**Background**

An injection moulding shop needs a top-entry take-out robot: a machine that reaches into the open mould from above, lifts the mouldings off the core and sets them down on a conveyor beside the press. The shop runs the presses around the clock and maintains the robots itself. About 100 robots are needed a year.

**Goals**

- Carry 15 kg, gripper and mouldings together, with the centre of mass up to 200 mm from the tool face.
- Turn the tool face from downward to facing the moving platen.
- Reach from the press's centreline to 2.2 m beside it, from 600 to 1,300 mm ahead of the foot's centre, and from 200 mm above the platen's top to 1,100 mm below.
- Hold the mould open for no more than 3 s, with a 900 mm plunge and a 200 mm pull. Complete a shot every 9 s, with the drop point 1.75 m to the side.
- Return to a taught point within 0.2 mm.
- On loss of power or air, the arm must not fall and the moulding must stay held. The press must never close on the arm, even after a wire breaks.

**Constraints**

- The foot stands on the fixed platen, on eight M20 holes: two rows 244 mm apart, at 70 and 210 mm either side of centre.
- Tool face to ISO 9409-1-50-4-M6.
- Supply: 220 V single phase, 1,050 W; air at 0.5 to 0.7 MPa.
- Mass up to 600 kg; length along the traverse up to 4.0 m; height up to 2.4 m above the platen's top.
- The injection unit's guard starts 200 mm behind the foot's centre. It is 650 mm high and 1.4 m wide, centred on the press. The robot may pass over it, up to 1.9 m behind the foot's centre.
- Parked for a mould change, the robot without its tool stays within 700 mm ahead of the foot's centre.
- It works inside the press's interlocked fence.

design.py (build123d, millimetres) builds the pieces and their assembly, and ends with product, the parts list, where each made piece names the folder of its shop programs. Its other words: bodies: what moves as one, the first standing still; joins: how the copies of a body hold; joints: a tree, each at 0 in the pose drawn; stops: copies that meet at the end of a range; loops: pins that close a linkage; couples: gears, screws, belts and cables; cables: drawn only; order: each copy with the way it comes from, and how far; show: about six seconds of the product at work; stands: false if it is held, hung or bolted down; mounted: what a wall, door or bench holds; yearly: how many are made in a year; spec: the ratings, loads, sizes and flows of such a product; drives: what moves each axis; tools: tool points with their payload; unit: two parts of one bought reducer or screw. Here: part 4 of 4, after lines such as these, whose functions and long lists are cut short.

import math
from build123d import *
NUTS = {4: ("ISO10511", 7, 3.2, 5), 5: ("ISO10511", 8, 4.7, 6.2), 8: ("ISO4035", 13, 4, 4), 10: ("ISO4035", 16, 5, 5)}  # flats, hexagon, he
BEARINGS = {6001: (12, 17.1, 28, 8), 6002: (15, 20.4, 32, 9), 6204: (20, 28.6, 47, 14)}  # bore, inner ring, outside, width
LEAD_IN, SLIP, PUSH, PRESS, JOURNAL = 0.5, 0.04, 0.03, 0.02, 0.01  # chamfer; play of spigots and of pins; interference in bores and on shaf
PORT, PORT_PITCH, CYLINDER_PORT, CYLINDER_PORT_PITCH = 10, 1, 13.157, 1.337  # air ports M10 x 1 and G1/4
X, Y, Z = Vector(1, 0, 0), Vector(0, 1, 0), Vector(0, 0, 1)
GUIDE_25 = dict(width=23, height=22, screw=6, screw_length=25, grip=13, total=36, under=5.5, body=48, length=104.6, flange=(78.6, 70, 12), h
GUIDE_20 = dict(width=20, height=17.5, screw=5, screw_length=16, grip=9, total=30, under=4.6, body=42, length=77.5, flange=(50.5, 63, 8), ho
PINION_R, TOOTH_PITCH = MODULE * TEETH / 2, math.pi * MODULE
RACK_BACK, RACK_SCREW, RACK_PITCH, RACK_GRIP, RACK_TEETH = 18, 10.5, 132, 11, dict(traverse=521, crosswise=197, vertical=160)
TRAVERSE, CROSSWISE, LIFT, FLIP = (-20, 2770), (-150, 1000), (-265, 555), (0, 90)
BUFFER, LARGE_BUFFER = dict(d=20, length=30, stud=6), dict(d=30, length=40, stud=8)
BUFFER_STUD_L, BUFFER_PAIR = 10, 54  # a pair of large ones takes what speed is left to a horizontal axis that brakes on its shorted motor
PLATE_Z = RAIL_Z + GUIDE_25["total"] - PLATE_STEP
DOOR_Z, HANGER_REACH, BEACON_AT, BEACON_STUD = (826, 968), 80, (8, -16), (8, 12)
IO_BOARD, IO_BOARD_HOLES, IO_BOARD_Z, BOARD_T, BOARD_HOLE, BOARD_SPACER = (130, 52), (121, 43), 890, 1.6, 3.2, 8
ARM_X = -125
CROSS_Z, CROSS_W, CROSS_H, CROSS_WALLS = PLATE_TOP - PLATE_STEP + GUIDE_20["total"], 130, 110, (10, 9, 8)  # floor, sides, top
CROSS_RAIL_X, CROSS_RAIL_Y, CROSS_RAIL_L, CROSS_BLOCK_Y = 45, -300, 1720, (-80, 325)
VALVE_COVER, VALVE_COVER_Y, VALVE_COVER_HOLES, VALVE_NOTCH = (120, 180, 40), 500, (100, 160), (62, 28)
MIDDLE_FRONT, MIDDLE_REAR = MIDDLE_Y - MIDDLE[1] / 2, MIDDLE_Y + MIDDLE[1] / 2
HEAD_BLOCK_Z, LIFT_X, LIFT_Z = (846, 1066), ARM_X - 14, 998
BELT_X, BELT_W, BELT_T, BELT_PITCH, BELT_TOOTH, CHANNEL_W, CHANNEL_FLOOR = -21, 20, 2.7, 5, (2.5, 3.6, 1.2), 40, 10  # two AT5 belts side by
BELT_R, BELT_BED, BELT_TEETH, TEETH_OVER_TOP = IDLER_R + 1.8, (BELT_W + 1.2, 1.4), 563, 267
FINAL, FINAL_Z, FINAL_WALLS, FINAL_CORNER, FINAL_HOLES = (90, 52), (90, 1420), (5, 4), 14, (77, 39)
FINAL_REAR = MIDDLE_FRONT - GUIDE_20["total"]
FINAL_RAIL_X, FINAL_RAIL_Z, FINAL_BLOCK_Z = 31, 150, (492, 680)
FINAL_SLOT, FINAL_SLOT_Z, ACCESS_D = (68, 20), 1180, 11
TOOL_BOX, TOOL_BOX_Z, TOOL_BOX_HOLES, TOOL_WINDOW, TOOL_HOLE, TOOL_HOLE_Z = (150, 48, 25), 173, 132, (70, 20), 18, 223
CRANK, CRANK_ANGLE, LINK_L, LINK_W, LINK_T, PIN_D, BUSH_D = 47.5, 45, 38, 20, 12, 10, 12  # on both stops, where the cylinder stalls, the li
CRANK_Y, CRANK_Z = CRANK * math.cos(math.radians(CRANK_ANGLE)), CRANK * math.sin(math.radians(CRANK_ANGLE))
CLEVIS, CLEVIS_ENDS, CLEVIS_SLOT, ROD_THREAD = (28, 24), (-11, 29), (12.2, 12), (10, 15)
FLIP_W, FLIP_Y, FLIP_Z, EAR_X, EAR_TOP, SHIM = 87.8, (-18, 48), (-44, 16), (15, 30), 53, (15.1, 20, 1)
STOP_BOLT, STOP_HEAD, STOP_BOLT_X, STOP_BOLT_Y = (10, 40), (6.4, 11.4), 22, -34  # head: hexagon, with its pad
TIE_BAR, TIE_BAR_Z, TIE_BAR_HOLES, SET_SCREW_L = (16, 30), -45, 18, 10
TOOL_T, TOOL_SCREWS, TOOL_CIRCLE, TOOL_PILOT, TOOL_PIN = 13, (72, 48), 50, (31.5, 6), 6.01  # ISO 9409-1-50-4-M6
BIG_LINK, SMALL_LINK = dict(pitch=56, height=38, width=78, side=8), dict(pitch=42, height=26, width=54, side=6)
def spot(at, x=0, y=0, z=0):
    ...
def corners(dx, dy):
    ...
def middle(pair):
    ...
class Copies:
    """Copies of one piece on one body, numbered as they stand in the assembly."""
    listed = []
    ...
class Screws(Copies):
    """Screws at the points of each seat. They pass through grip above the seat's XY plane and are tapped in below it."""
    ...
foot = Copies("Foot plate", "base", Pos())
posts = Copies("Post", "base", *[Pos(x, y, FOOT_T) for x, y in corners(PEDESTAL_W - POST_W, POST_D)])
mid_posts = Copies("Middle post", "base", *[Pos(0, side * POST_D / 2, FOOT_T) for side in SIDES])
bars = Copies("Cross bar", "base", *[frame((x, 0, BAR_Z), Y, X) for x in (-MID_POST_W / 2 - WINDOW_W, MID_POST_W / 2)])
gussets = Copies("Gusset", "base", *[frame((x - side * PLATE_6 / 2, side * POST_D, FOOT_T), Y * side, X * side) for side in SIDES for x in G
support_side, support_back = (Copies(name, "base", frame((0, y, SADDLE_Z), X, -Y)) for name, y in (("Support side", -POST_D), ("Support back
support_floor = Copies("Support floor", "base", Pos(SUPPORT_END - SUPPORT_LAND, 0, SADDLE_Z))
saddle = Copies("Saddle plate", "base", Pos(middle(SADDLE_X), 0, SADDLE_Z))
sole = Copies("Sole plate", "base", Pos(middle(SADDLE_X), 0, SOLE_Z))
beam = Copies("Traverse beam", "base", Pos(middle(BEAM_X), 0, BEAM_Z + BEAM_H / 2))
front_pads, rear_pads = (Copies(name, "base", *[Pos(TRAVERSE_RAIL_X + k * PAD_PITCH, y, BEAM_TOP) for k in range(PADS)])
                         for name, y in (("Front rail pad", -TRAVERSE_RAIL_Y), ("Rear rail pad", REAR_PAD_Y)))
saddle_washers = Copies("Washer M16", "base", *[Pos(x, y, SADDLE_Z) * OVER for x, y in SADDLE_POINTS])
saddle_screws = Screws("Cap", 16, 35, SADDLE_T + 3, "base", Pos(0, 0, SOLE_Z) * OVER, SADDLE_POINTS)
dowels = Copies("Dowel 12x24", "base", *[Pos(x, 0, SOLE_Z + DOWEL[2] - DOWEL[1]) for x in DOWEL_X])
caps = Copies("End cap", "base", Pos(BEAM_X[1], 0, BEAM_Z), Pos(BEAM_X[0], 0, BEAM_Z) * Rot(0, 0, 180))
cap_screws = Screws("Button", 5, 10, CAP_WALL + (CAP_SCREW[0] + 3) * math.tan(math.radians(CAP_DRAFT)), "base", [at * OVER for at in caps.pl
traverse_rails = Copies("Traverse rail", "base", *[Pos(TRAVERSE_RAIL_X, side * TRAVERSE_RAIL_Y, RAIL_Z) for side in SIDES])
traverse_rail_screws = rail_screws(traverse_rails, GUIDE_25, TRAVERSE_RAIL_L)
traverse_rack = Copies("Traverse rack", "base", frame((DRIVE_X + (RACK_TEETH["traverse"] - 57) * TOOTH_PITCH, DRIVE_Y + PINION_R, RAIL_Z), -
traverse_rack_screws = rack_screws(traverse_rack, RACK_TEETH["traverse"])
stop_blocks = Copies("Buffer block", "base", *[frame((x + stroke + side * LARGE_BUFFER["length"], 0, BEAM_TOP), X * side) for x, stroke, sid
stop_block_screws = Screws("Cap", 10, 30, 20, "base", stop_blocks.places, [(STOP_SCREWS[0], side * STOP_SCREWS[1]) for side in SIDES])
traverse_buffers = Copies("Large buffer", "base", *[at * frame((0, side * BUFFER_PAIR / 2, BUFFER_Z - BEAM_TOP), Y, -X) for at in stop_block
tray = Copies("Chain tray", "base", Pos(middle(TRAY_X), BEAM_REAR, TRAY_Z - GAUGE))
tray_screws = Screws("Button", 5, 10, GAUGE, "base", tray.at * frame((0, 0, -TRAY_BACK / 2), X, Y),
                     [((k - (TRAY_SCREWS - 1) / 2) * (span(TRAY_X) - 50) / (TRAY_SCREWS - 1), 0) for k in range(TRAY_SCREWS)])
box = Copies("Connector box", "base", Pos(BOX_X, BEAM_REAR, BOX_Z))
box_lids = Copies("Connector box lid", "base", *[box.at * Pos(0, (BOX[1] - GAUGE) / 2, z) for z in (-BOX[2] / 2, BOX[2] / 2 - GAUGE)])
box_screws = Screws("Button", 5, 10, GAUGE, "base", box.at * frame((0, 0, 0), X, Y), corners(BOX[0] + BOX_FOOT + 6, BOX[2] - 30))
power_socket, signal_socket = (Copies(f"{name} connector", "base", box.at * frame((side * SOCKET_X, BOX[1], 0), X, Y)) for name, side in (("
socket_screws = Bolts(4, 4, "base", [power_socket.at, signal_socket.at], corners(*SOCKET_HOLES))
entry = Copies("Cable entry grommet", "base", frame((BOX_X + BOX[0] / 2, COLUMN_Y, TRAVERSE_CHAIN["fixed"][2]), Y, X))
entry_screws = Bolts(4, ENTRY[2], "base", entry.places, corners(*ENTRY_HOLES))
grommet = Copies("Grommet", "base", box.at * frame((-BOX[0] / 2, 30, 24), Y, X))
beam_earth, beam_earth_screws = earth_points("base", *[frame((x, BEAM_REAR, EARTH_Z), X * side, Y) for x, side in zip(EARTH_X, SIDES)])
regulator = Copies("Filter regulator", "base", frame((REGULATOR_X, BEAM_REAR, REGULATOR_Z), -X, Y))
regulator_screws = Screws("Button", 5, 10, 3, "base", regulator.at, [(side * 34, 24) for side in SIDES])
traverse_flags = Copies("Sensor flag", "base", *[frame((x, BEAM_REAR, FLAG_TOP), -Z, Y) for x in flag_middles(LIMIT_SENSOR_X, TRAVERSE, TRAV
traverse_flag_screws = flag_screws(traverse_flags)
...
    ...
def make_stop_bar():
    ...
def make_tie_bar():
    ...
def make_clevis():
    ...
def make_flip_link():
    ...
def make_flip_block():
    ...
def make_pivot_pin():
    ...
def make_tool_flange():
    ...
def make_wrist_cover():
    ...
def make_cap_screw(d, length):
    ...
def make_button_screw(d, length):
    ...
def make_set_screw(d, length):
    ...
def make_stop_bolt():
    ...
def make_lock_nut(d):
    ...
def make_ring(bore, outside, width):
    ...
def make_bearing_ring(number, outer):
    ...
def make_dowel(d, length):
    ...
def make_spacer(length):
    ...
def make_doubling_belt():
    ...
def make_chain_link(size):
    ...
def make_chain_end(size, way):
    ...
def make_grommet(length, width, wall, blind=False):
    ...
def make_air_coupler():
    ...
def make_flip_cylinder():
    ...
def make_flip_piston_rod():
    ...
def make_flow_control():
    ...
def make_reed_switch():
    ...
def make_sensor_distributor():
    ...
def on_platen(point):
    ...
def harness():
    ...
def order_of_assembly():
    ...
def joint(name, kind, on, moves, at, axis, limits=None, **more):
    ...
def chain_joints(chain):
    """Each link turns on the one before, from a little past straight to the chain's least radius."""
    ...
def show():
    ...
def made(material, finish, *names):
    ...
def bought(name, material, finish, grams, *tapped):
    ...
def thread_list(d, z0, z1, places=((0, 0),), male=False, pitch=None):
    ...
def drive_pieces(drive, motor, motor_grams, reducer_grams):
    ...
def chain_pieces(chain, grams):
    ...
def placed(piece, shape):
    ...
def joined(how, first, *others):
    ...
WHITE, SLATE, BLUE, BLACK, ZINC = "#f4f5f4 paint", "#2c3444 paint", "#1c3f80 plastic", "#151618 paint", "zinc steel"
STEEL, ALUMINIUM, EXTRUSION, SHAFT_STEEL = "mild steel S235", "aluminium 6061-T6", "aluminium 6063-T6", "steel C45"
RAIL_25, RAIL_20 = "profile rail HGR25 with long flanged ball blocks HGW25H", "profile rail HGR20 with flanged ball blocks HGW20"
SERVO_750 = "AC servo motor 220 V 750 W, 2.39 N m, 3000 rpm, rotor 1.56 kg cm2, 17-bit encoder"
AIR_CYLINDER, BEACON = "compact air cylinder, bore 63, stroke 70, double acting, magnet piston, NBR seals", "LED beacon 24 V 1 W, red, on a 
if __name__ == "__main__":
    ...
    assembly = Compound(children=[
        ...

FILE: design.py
        *placed("Idler", make_idler()),  # Idler
        *placed("Doubling belt", make_doubling_belt()),  # Doubling belt
        *placed("Belt anchor", make_belt_anchor()),  # Belt anchor
        *placed("Belt clamp plate", make_belt_clamp_plate()),  # Belt clamp plate
        *placed("Final stage", make_final_stage()),  # Final stage
        *placed("Rail stop", make_rail_stop()),  # Rail stop
        *placed("Arm slot trim", make_grommet(*FINAL_SLOT, FINAL_WALLS[0])),  # Arm slot trim
        *placed("Tool grommet", make_grommet(TOOL_HOLE, TOOL_HOLE, FINAL_WALLS[0])),  # Tool grommet
        *placed("Blanking plug", make_grommet(ACCESS_D, ACCESS_D, FINAL_WALLS[1], blind=True)),  # Blanking plug
        *placed("Stage cap", make_stage_cap()),  # Stage cap
        *placed("Arm chain bracket", make_arm_chain_bracket()),  # Arm chain bracket
        *placed("Arm up flag", make_arm_up_flag()),  # Arm up flag
        *placed("Coupler plate", make_coupler_plate()),  # Coupler plate
        *placed("Air coupler", make_air_coupler()),  # Air coupler
        *placed("Terminal cover", make_terminal_cover()),  # Terminal cover
        *placed("Terminal board", make_terminal_board()),  # Terminal board
        *placed("Wrist top", make_wrist_top()),  # Wrist top
        *placed("Left wrist cheek", make_left_wrist_cheek()),  # Left wrist cheek
        *placed("Right wrist cheek", make_right_wrist_cheek()),  # Right wrist cheek
        *placed("Flip cylinder", make_flip_cylinder()),  # Flip cylinder
        *placed("Flow control", make_flow_control()),  # Flow control
        *placed("Reed switch", make_reed_switch()),  # Reed switch
        *placed("Clevis", make_clevis()),  # Clevis
        *placed("Flip piston rod", make_flip_piston_rod()),  # Flip piston rod
        *placed("Flip link", make_flip_link()),  # Flip link
        *placed("Link bush", make_ring(PIN_D + SLIP, BUSH_D, LINK_T)),  # Link bush
        *placed("Flip block", make_flip_block()),  # Flip block
        *placed("Pivot pin", make_pivot_pin()),  # Pivot pin
        *placed("Shim ring", make_ring(*SHIM)),  # Shim ring
        *placed("Stop bar", make_stop_bar()),  # Stop bar
        *placed("Stop bolt", make_stop_bolt()),  # Stop bolt
        *placed("Lock nut M10", make_lock_nut(10)),  # Lock nut M10
        *placed("Tie bar", make_tie_bar()),  # Tie bar
        *placed("Tool flange", make_tool_flange()),  # Tool flange
        *placed("Wrist cover", make_wrist_cover()),  # Wrist cover
        *placed("Sensor distributor", make_sensor_distributor()),  # Sensor distributor
        *placed("Traverse chain link", make_chain_link(BIG_LINK)),  # Traverse chain link
        *placed("Traverse chain fixed end", make_chain_end(BIG_LINK, -1)),  # Traverse chain fixed end
        *placed("Traverse chain moving end", make_chain_end(BIG_LINK, 1)),  # Traverse chain moving end
        *placed("Crosswise chain link", make_chain_link(SMALL_LINK)),  # Crosswise chain link
        *placed("Crosswise chain fixed end", make_chain_end(SMALL_LINK, -1)),  # Crosswise chain fixed end
        *placed("Crosswise chain moving end", make_chain_end(SMALL_LINK, 1)),  # Crosswise chain moving end
        *placed("Vertical chain link", make_chain_link(SMALL_LINK)),  # Vertical chain link
        *placed("Vertical chain fixed end", make_chain_end(SMALL_LINK, -1)),  # Vertical chain fixed end
        *placed("Vertical chain moving end", make_chain_end(SMALL_LINK, 1)),  # Vertical chain moving end
        *placed("Bearing 6001 inner ring", make_bearing_ring(6001, outer=False)),  # Bearing 6001 inner ring
        *placed("Bearing 6001 outer ring", make_bearing_ring(6001, outer=True)),  # Bearing 6001 outer ring
        *placed("Bearing 6002 inner ring", make_bearing_ring(6002, outer=False)),  # Bearing 6002 inner ring
        *placed("Bearing 6002 outer ring", make_bearing_ring(6002, outer=True)),  # Bearing 6002 outer ring
        *placed("Bearing 6204 inner ring", make_bearing_ring(6204, outer=False)),  # Bearing 6204 inner ring
        *placed("Bearing 6204 outer ring", make_bearing_ring(6204, outer=True)),  # Bearing 6204 outer ring
        *placed("Button screw M3x6", make_button_screw(3, 6)),  # Button screw M3x6
        *placed("Button screw M4x10", make_button_screw(4, 10)),  # Button screw M4x10
        *placed("Button screw M4x12", make_button_screw(4, 12)),  # Button screw M4x12
        *placed("Button screw M4x16", make_button_screw(4, 16)),  # Button screw M4x16
        *placed("Button screw M5x10", make_button_screw(5, 10)),  # Button screw M5x10
        *placed("Button screw M5x12", make_button_screw(5, 12)),  # Button screw M5x12
        *placed("Button screw M5x16", make_button_screw(5, 16)),  # Button screw M5x16
        *placed("Button screw M5x8", make_button_screw(5, 8)),  # Button screw M5x8
        *placed("Button screw M8x20, thread lock", make_button_screw(8, 20)),  # Button screw M8x20, thread lock
        *placed("Cap screw M10x20, thread lock", make_cap_screw(10, 20)),  # Cap screw M10x20, thread lock
        *placed("Cap screw M10x30", make_cap_screw(10, 30)),  # Cap screw M10x30
        *placed("Cap screw M16x35", make_cap_screw(16, 35)),  # Cap screw M16x35
        *placed("Cap screw M3x10", make_cap_screw(3, 10)),  # Cap screw M3x10
        *placed("Cap screw M3x12", make_cap_screw(3, 12)),  # Cap screw M3x12
        *placed("Cap screw M3x20", make_cap_screw(3, 20)),  # Cap screw M3x20
        *placed("Cap screw M3x25", make_cap_screw(3, 25)),  # Cap screw M3x25
        *placed("Cap screw M4x16", make_cap_screw(4, 16)),  # Cap screw M4x16
        *placed("Cap screw M5x16", make_cap_screw(5, 16)),  # Cap screw M5x16
        *placed("Cap screw M5x20", make_cap_screw(5, 20)),  # Cap screw M5x20
        *placed("Cap screw M5x30", make_cap_screw(5, 30)),  # Cap screw M5x30
        *placed("Cap screw M5x40, thread lock", make_cap_screw(5, 40)),  # Cap screw M5x40, thread lock
        *placed("Cap screw M6x120", make_cap_screw(6, 120)),  # Cap screw M6x120
        *placed("Cap screw M6x16", make_cap_screw(6, 16)),  # Cap screw M6x16
        *placed("Cap screw M6x20", make_cap_screw(6, 20)),  # Cap screw M6x20
        *placed("Cap screw M6x25", make_cap_screw(6, 25)),  # Cap screw M6x25
        *placed("Cap screw M8x25", make_cap_screw(8, 25)),  # Cap screw M8x25
        *placed("Cap screw M8x30", make_cap_screw(8, 30)),  # Cap screw M8x30
        *placed("Dowel 10x28", make_dowel(10, 28)),  # Dowel 10x28
        *placed("Dowel 10x60", make_dowel(10, 60)),  # Dowel 10x60
        *placed("Dowel 12x24", make_dowel(12, 24)),  # Dowel 12x24
        *placed("Set screw M6x10, thread lock", make_set_screw(6, SET_SCREW_L)),  # Set screw M6x10, thread lock
        *placed("Spacer M3x25", make_spacer(25)),  # Spacer M3x25
        *placed("Spacer M3x40", make_spacer(40)),  # Spacer M3x40
        *placed("Spacer M3x8", make_spacer(8)),  # Spacer M3x8
    ])

product = {
    "name": "Three-servo take-out robot for injection moulding",
    "yearly": 100,
    "pieces": {
        **made(STEEL, WHITE, "Foot plate", "Post", "Middle post", "Cross bar", "Gusset", "Support side", "Support back", "Support floor", "Saddle plate", "Sole plate", "Traverse beam",
               "Front rail pad", "Rear rail pad", "Coupler plate",
               "Chain tray", "Connector box", "Connector box lid", "Column foot", "Column", "Column roof", "Column door", "Chain hanger", "Tail cover", "Valve cover",
               "Stage cap", "Arm chain bracket", "Terminal cover", "Down stop"),
        **made(STEEL, BLACK, "Sensor plate", "Head chain bracket"),
        **made(STEEL, ZINC, "Sensor flag", "Mould area strip", "Crosswise flag", "Arm flag", "Arm up flag", "End washer"),
        **made(SHAFT_STEEL, "blackened steel", "Traverse pinion shaft", "Bearing sleeve", "Hub pinion", "Idler axle", "Pivot pin", "Clevis", "Flip link"),
        **made(EXTRUSION, WHITE, "Crosswise beam", "Middle stage", "Final stage"),
        **made(ALUMINIUM, WHITE, "Lantern", "Motor stand"),
        **made(ALUMINIUM, SLATE, "Carriage plate", "Buffer block", "Head plate", "Right head cheek", "Left head cheek", "Stop lug", "Crosswise stop"),
        **made(ALUMINIUM, "black anodised", "Idler housing", "Rail stop", "Wrist top", "Left wrist cheek", "Right wrist cheek", "Stop bar", "Tie bar", "Flip block", "Tool flange", "Wrist cover"),
        **made(ALUMINIUM, "aluminium", "Bearing cartridge", "Idler", "Belt anchor", "Belt clamp plate"),
        **made("ABS", BLUE, "End cap"),
        **made("FR4", "green", "IO board", "Terminal board"),
        **drive_pieces(traverse_drive, SERVO_750, 2200, 2100),
        **drive_pieces(cross_drive, SERVO_750, 2200, 3700),
        **drive_pieces(lift_drive, "AC servo motor 220 V 1000 W, 3.18 N m, 3000 rpm, 17-bit encoder, spring brake 4 N m", 3500, 3700),
        "Traverse rail": bought(RAIL_25, "steel", "steel", 10500),
        "Crosswise rail": bought(RAIL_20, "steel", "blackened steel", 3800),
        "Arm rail": bought(RAIL_20, "steel", "steel", 2610),
        "Guide block 25": bought(RAIL_25, "steel", "blackened steel", 800, thread_list(8, 36, 24, corners(*GUIDE_25["holes"]))),
        "Guide block 20": bought(RAIL_20, "steel", "blackened steel", 400),  # type CB, screwed from the rail's side
        "Head guide block": bought(RAIL_20, "steel", "blackened steel", 400, thread_list(6, 30, 22, corners(*GUIDE_20["holes"]))),  # type CA, tapped
        **{f"{axis.capitalize()} rack": bought(f"gear rack, module 2, 20 x 20 x {teeth * TOOTH_PITCH:.0f}, hardened teeth", SHAFT_STEEL, "blackened steel", 17 * teeth) for axis, teeth in RACK_TEETH.items()},
        "Coupling": bought("backlash-free jaw coupling, size 24, 55 x 58, spider 98 Shore A, keyed clamp hubs 19 and 20, 60 N m", "aluminium", "black anodised", 300),
        "Support ring": bought("support ring DIN 988 S 20 x 28 x 2", "steel", "steel", 5),
        "Parallel key": bought("parallel key DIN 6885 A 6 x 6 x 14", "steel", "steel", 4),
        "Doubling belt": bought(f"toothed belts 10 AT5 x {BELT_TEETH * BELT_PITCH}, a pair, polyurethane with steel cords, each to hold 1500 N", "TPU", "black rubber", 190),
        **{name: bought("polyurethane buffer {d} x {length} with M{stud} stud".format(**size), "TPU", "black rubber", grams, thread_list(size["stud"], 0, -BUFFER_STUD_L, male=True))
           for name, size, grams in (("Buffer", BUFFER, 16), ("Large buffer", LARGE_BUFFER, 45))},
        **chain_pieces(traverse_chain, 55), **chain_pieces(cross_chain, 21), **chain_pieces(lift_chain, 21),
        "Proximity sensor": bought("inductive proximity sensor 30 x 18 x 10, range 5 mm, 24 V NPN, make and break outputs", "PBT-GF30", "black plastic", 15),
        "Power connector": bought("bulkhead connector Han 10 B with 18-pin insert, 500 V 16 A", "aluminium", "grey paint", 210),
        "Signal connector": bought("bulkhead connector Han 10 B with 42-pin insert, 250 V 10 A", "aluminium", "grey paint", 210),
        "Cable entry grommet": bought("cable entry grommet plate with strain relief, 8 ways", "PA6", "black plastic", 25),
        "Grommet": bought("rubber grommet for a 16 mm hole in 3 mm sheet", "rubber", "black rubber", 1),
        "Tool grommet": bought("rubber grommet for an 18 mm hole in a 5 mm wall", "rubber", "black rubber", 1),
        "Floor grommet": bought("rubber sleeve grommet for a 24 mm hole, 42 long", "rubber", "black rubber", 8),
        **{trim.piece: bought(f"rubber grommet strip for a {wall} mm edge, cut to length", "rubber", "black rubber", grams)
           for trim, wall, grams in ((slot_trim, CROSS_WALLS[2], 11), (hand_hole_trim, CROSS_WALLS[1], 11), (arm_trim, FINAL_WALLS[0], 4))},
        "Blanking plug": bought("soft blanking plug for an 11 mm hole", "TPE", "#f4f5f4 plastic", 1),
        "Earth lug": bought("earth ring terminal M5 with serrated eye, 2.5 mm2", "copper", ZINC, 2),
        "Filter regulator": bought("air filter regulator 0.5 to 0.7 MPa with lock-out dump valve, pressure switch 24 V, gauge, bracket and 10 mm inlet", "aluminium", "grey paint", 640),
        "Valve manifold": bought("manifold with two double-solenoid valves, 5/3 and 5/2, each on a double pilot check block, 24 V 1 W, and sensor terminals", "aluminium", "aluminium", 210),
        "Vacuum ejector": bought("vacuum ejector, two stations, each with normally open solenoid valve, check valve and vacuum switch, 24 V 1 W", "PBT-GF30", "grey plastic", 110),
        "Beacon stem": bought(BEACON, "aluminium", WHITE, 18, thread_list(BEACON_STUD[0], 0, -BEACON_STUD[1], male=True), thread_list(10, 38, 46, male=True)),
        "Beacon lamp": bought(BEACON, "PC", "#d0281e plastic", 10, thread_list(10, 38, 48)),
        "Air coupler": bought("bulkhead push-in air coupler M10 x 1, tube 4", "brass", BLACK, 18, thread_list(PORT, 0, -8, male=True, pitch=PORT_PITCH)),
        "Flip cylinder": bought(AIR_CYLINDER, "aluminium", "black anodised", 680, thread_list(CYLINDER_PORT, 0, -7, seen_from(cylinder, flow_controls), pitch=CYLINDER_PORT_PITCH)),
        "Flip piston rod": bought(AIR_CYLINDER, "steel", "chrome", 305, thread_list(ROD_THREAD[0], 0, ROD_THREAD[1])),
        "Flow control": bought("elbow flow control G1/4, tube 6", "brass", "chrome", 30, thread_list(CYLINDER_PORT, 0, -6, male=True, pitch=CYLINDER_PORT_PITCH)),
        "Stop bolt": bought("stop bolt M10 x 40 with urethane pad, hexagon socket in its tail", "steel", ZINC, 34, thread_list(STOP_BOLT[0], 0, -STOP_BOLT[1], male=True)),
        "Reed switch": bought("cylinder reed switch 24 V with groove clip", "PA6", "black plastic", 4),
        "Sensor distributor": bought("sensor distributor box, 4 x M8, 24 V", "PBT-GF30", "#e8861a plastic", 110),
        "Link bush": bought("sintered bronze bush 10 x 12 x 12", "sintered bronze", "bronze", 3),
        "Shim ring": bought("shim ring 15 x 20 x 1", "steel", "steel", 1),
        **{f"Spacer M3x{length}": bought(f"hexagon spacer M3 x {length}, male and female", "brass", "brass", round(0.2 * length), thread_list(3, 0, -5, male=True), thread_list(3, length, length - 6))
           for length in (BOARD_SPACER, TOOL_BOX[2], VALVE_COVER[2])},
        **{f"Bearing {number} {ring} ring": {"bought": f"BEARING {number}"} for number in BEARINGS for ring in ("inner", "outer")},

        **{s.piece: {"bought": f"{'ISO4762' if s.kind == 'Cap' else 'ISO7380'} M{s.d}x{s.length}", "finish": "blackened steel" if s.kind == "Cap" and s is not saddle_screws else ZINC} for s in Copies.listed if isinstance(s, Screws)},
        **{pins.piece: {"bought": f"ISO2338 {pins.piece.split()[-1]}"} for pins in (dowels, clevis_pin, crank_pin)},
        pivot_screw.piece: {"bought": f"ISO4026 M6x{SET_SCREW_L}"},
        **{f"Lock nut M{d}": {"bought": f"{nut[0]} M{d}", "finish": ZINC} for d, nut in NUTS.items()},
        "Washer M16": {"bought": "ISO7089 M16"},
    },
    "bodies": {body: [name for c in Copies.listed if c.body == body for name in c.names] for body in dict.fromkeys(c.body for c in Copies.listed)},
    "joins": [
        *joined("weld", foot, posts, mid_posts, gussets), *joined("weld", saddle, posts, mid_posts, support_side, support_back), *joined("weld", bars, mid_posts),
        *([bars.names[k // 2], name, "weld"] for k, name in enumerate(posts.names)),
        *([(support_side, support_back)[k % 2].name, name, "weld"] for k, name in enumerate(posts.names)),
        *([gusset, post, "weld"] for k in (0, 1) for gusset, post in zip(gussets.names[3 * k:], (posts.names[k], mid_posts.names[k], posts.names[2 + k]))),
        *joined("weld", support_floor, support_side, support_back), *joined("weld", beam, sole, front_pads, rear_pads), *joined("weld", box, box_lids), *joined("weld", column, column_foot, roof),
        *joined("press", dowels, saddle), *joined("press", bushes, link), *joined("press", clevis_pin, clevis), *joined("press", crank_pin, flip_block),
        *joined("press", shaft_bearings.inner, pinion_shaft), [shaft_bearings.outer.name, cartridge.name, "press"], *joined("press", pivot_bearings.inner, pivot),
        *(fit for idler, bearings in zip(idlers, idler_bearings) for fit in joined("press", bearings.outer, idler)),
        *([ring, axle, "press"] for axle, bearings in zip(axles.names, idler_bearings) for ring in bearings.inner.names),
        *joined("clamp", coupling, pinion_shaft, traverse_drive.output), *joined("clamp", reeds, cylinder),  # the clamp screws of coupling and switches are theirs, and undrawn
        *(fit for drive in DRIVES for fit in joined("clamp", drive.input, drive.rotor)),
    ],
    "joints": [
        joint("traverse", "slide", "base", "carriage", (0, 0, PLATE_Z), X, TRAVERSE),
        joint("crosswise", "slide", "carriage", "crosswise beam", (ARM_X, middle(CROSS_BLOCK_Y), CROSS_Z), -Y, CROSSWISE),
        joint("vertical", "slide", "crosswise beam", "middle stage", (ARM_X, MIDDLE_REAR, middle(HEAD_BLOCK_Z)), -Z, LIFT),
        joint("telescope", "slide", "middle stage", "final stage", (ARM_X + FINAL_RAIL_X, FINAL_REAR, middle(FINAL_BLOCK_Z)), -Z, LIFT),
        joint("flip", "hinge", "final stage", "wrist", PIVOT_AT.position, -X, FLIP),
        joint("piston", "slide", "final stage", "piston", piston.at.position, -Z, (0, 2 * CRANK_Z)),
        joint("flip link", "hinge", "piston", "flip link", clevis.at.position, X),
        *(joint(f"{d.axis} {part}", "hinge", d.body, f"{d.axis} {part}", d.at.position, Plane(d.at).z_dir) for d in DRIVES for part in ("pinion", "rotor")),
        *(joint(idler.body, "hinge", "middle stage", idler.body, idler.at.position, X) for idler in idlers),
        *(hinge for chain in CHAINS for hinge in chain_joints(chain)),
    ],
    "loops": [{"between": ["flip link", "wrist"], "at": on_platen(CRANK_AT), "axis": list(X)},
              *({"between": [chain.links[-1].body, chain.bodies[1]], "at": on_platen(chain.pins[-1]), "axis": list(Plane(chain.at).y_dir)} for chain in CHAINS)],
    "couples": [
        *({"follows": f"{axis} pinion", "drive": axis, "ratio": hand * math.degrees(1 / PINION_R), "between": [wheel.name, rack.name]}
          for axis, hand, wheel, rack in (("traverse", 1, pinion_shaft, traverse_rack), ("crosswise", -1, cross_pinion, cross_rack), ("vertical", 1, lift_pinion, lift_rack))),
        *({"follows": f"{d.axis} rotor", "drive": f"{d.axis} pinion", "ratio": d.ratio, "between": [d.input.name, d.output.name], "unit": True} for d in DRIVES),
        # The belt's rear run is fast to the head and its front run to the final stage, which so moves twice as far as the middle stage.
        {"follows": "telescope", "drive": "vertical", "ratio": 1, "between": [anchors[1].name, anchors[0].name], "belt": belt.name},
        {"follows": "upper idler", "drive": "vertical", "ratio": math.degrees(1 / BELT_R), "between": [idlers[0].name, anchors[0].name], "belt": belt.name},
        {"follows": "lower idler", "drive": "upper idler", "between": [idlers[1].name, idlers[0].name], "belt": belt.name},
    ],
    "stops": [
        *({"joint": "traverse", "at": at, "between": [plate.name, buffer]} for at, buffer in zip(TRAVERSE, traverse_buffers.names[::2])),
        *({"joint": "crosswise", "at": at, "between": [lug, buffer]} for at, lug, buffer in zip(CROSSWISE, cross_stops.names, cross_buffers.names[::2])),
        *({"joint": "vertical", "at": at, "between": [lug.name, buffer.name]} for at, lug, buffer in zip(LIFT, (up_lug, head), (up_buffer, down_buffer))),
        *({"joint": "flip", "at": at, "between": [flip_block.name, stop]} for at, stop in zip(FLIP, stop_bolts.names)),
    ],
    # Motor torque x ratio x 0.95 over the pinion's radius; at peak three times that, on the vertical axis 2.5 times.
    # The wrist at 0.5 and 0.7 MPa, less a tenth, with the tool upright, where its weight has its lever; with the tool face down the link gives 0.8 of that.
    "drives": [
        {"joint": "traverse", "by": [traverse_drive.motor.name, traverse_drive.rotor.name], "rated": 470, "peak": 1410, "speed": 1300},
        {"joint": "crosswise", "by": [cross_drive.motor.name, cross_drive.rotor.name], "rated": 470, "peak": 1410, "speed": 1500},
        {"joint": "vertical", "by": [lift_drive.motor.name, lift_drive.rotor.name], "rated": 1250, "peak": 3120, "speed": 750, "brake": True},
        {"joint": "flip", "by": [cylinder.name, piston.name], "rated": 48, "peak": 67, "speed": 150},
    ],
    "tools": [{"on": tool_plate.name, "at": on_platen(spot(tool_plate.at, z=TOOL_T)), "payload_kg": 15}],
    # The controller, the three servo drives and the stop circuit stand in a cabinet of their own (220 V, 1.05 kVA), which plugs into the connector box.
    # It holds the breaker and the fuses of two 24 V rails, for sensors and for valve coils; each has a fuse on the IO board too.
    # The stop buttons of pendant and press work a safety relay (stop category 1). It cuts the coil rail, the drives brake at peak force, and after 0.3 s it closes the vertical brake and opens the contactor.
    # Without mains the drives brake by shorting their motors.
    # With coils dead or air gone the wrist stays where it is and the gripper keeps its grip, on the pilot checks; the gripper's valve keeps its state and the ejectors their vacuum.
    # The press may close only while the arm-up or the outside-area sensor sees its target, and the limit sensors are wired by their break outputs, so a broken lead or a blown fuse stops press and robot.
    # The controller also checks the mould-area, outside-area and arm-up sensors against the encoders in every cycle.
    #   Power connector, 220 V three-phase from the drives, 4 x 0.75 mm2 each:
    #     traverse motor 4.8 A (14 A peak), cable 1; vertical motor 5.7 A (14 A peak) with 2 x 0.5 mm2 for its brake (24 V, 0.5 A), cable 3; crosswise motor 4.8 A (14 A peak), cable 5
    #     earth: a core in each motor's cable; 2.5 mm2 to the traverse beam, on to the carriage and to the crosswise beam, cables 33 to 35
    #   Signal connector, 5 V 0.2 A from each drive: traverse, vertical and crosswise encoders, shielded cables 2, 4 and 6
    #   Signal connector, 24 V 1 A for sensors, 24 V 0.5 A for coils, and the I/O lines: cable 7 to the IO board in the column; the air pressure switch, cable 32
    #     IO board inputs: four traverse and two crosswise sensors, cables 20 to 25; its output for the beacon, cable 29
    #     IO board outputs for the valves and ejectors, inputs from the vacuum switches and the three vertical sensors (cables 26 to 28): cable 9 to the manifold, cable 31 on to the ejector
    #     cable 10 to the terminal board above the wrist: reed switches, cables 17 and 18; the tool's sensor distributor, cable 19
    #   Air, 0.5 to 0.7 MPa: filter regulator to manifold, hose 8; on to the ejector, hose 30; flip cylinder, hoses 11 and 12; two vacuum and two gripper lines to the couplers, hoses 13 to 16
    #     a venting hand valve for each gripper hose, next to its coupler, comes loose with the robot; both are undrawn and not among the pieces
    "cables": harness(),
    "order": order_of_assembly(),
    "show": show(),
    "stands": False,
    "mounted": foot.names,  # by eight M20 screws of the press
    "spec": {"grams": 500000, "volts": 220, "watts": 1050, "mates": [[tool_plate.name, "PCD 50"]]},
}
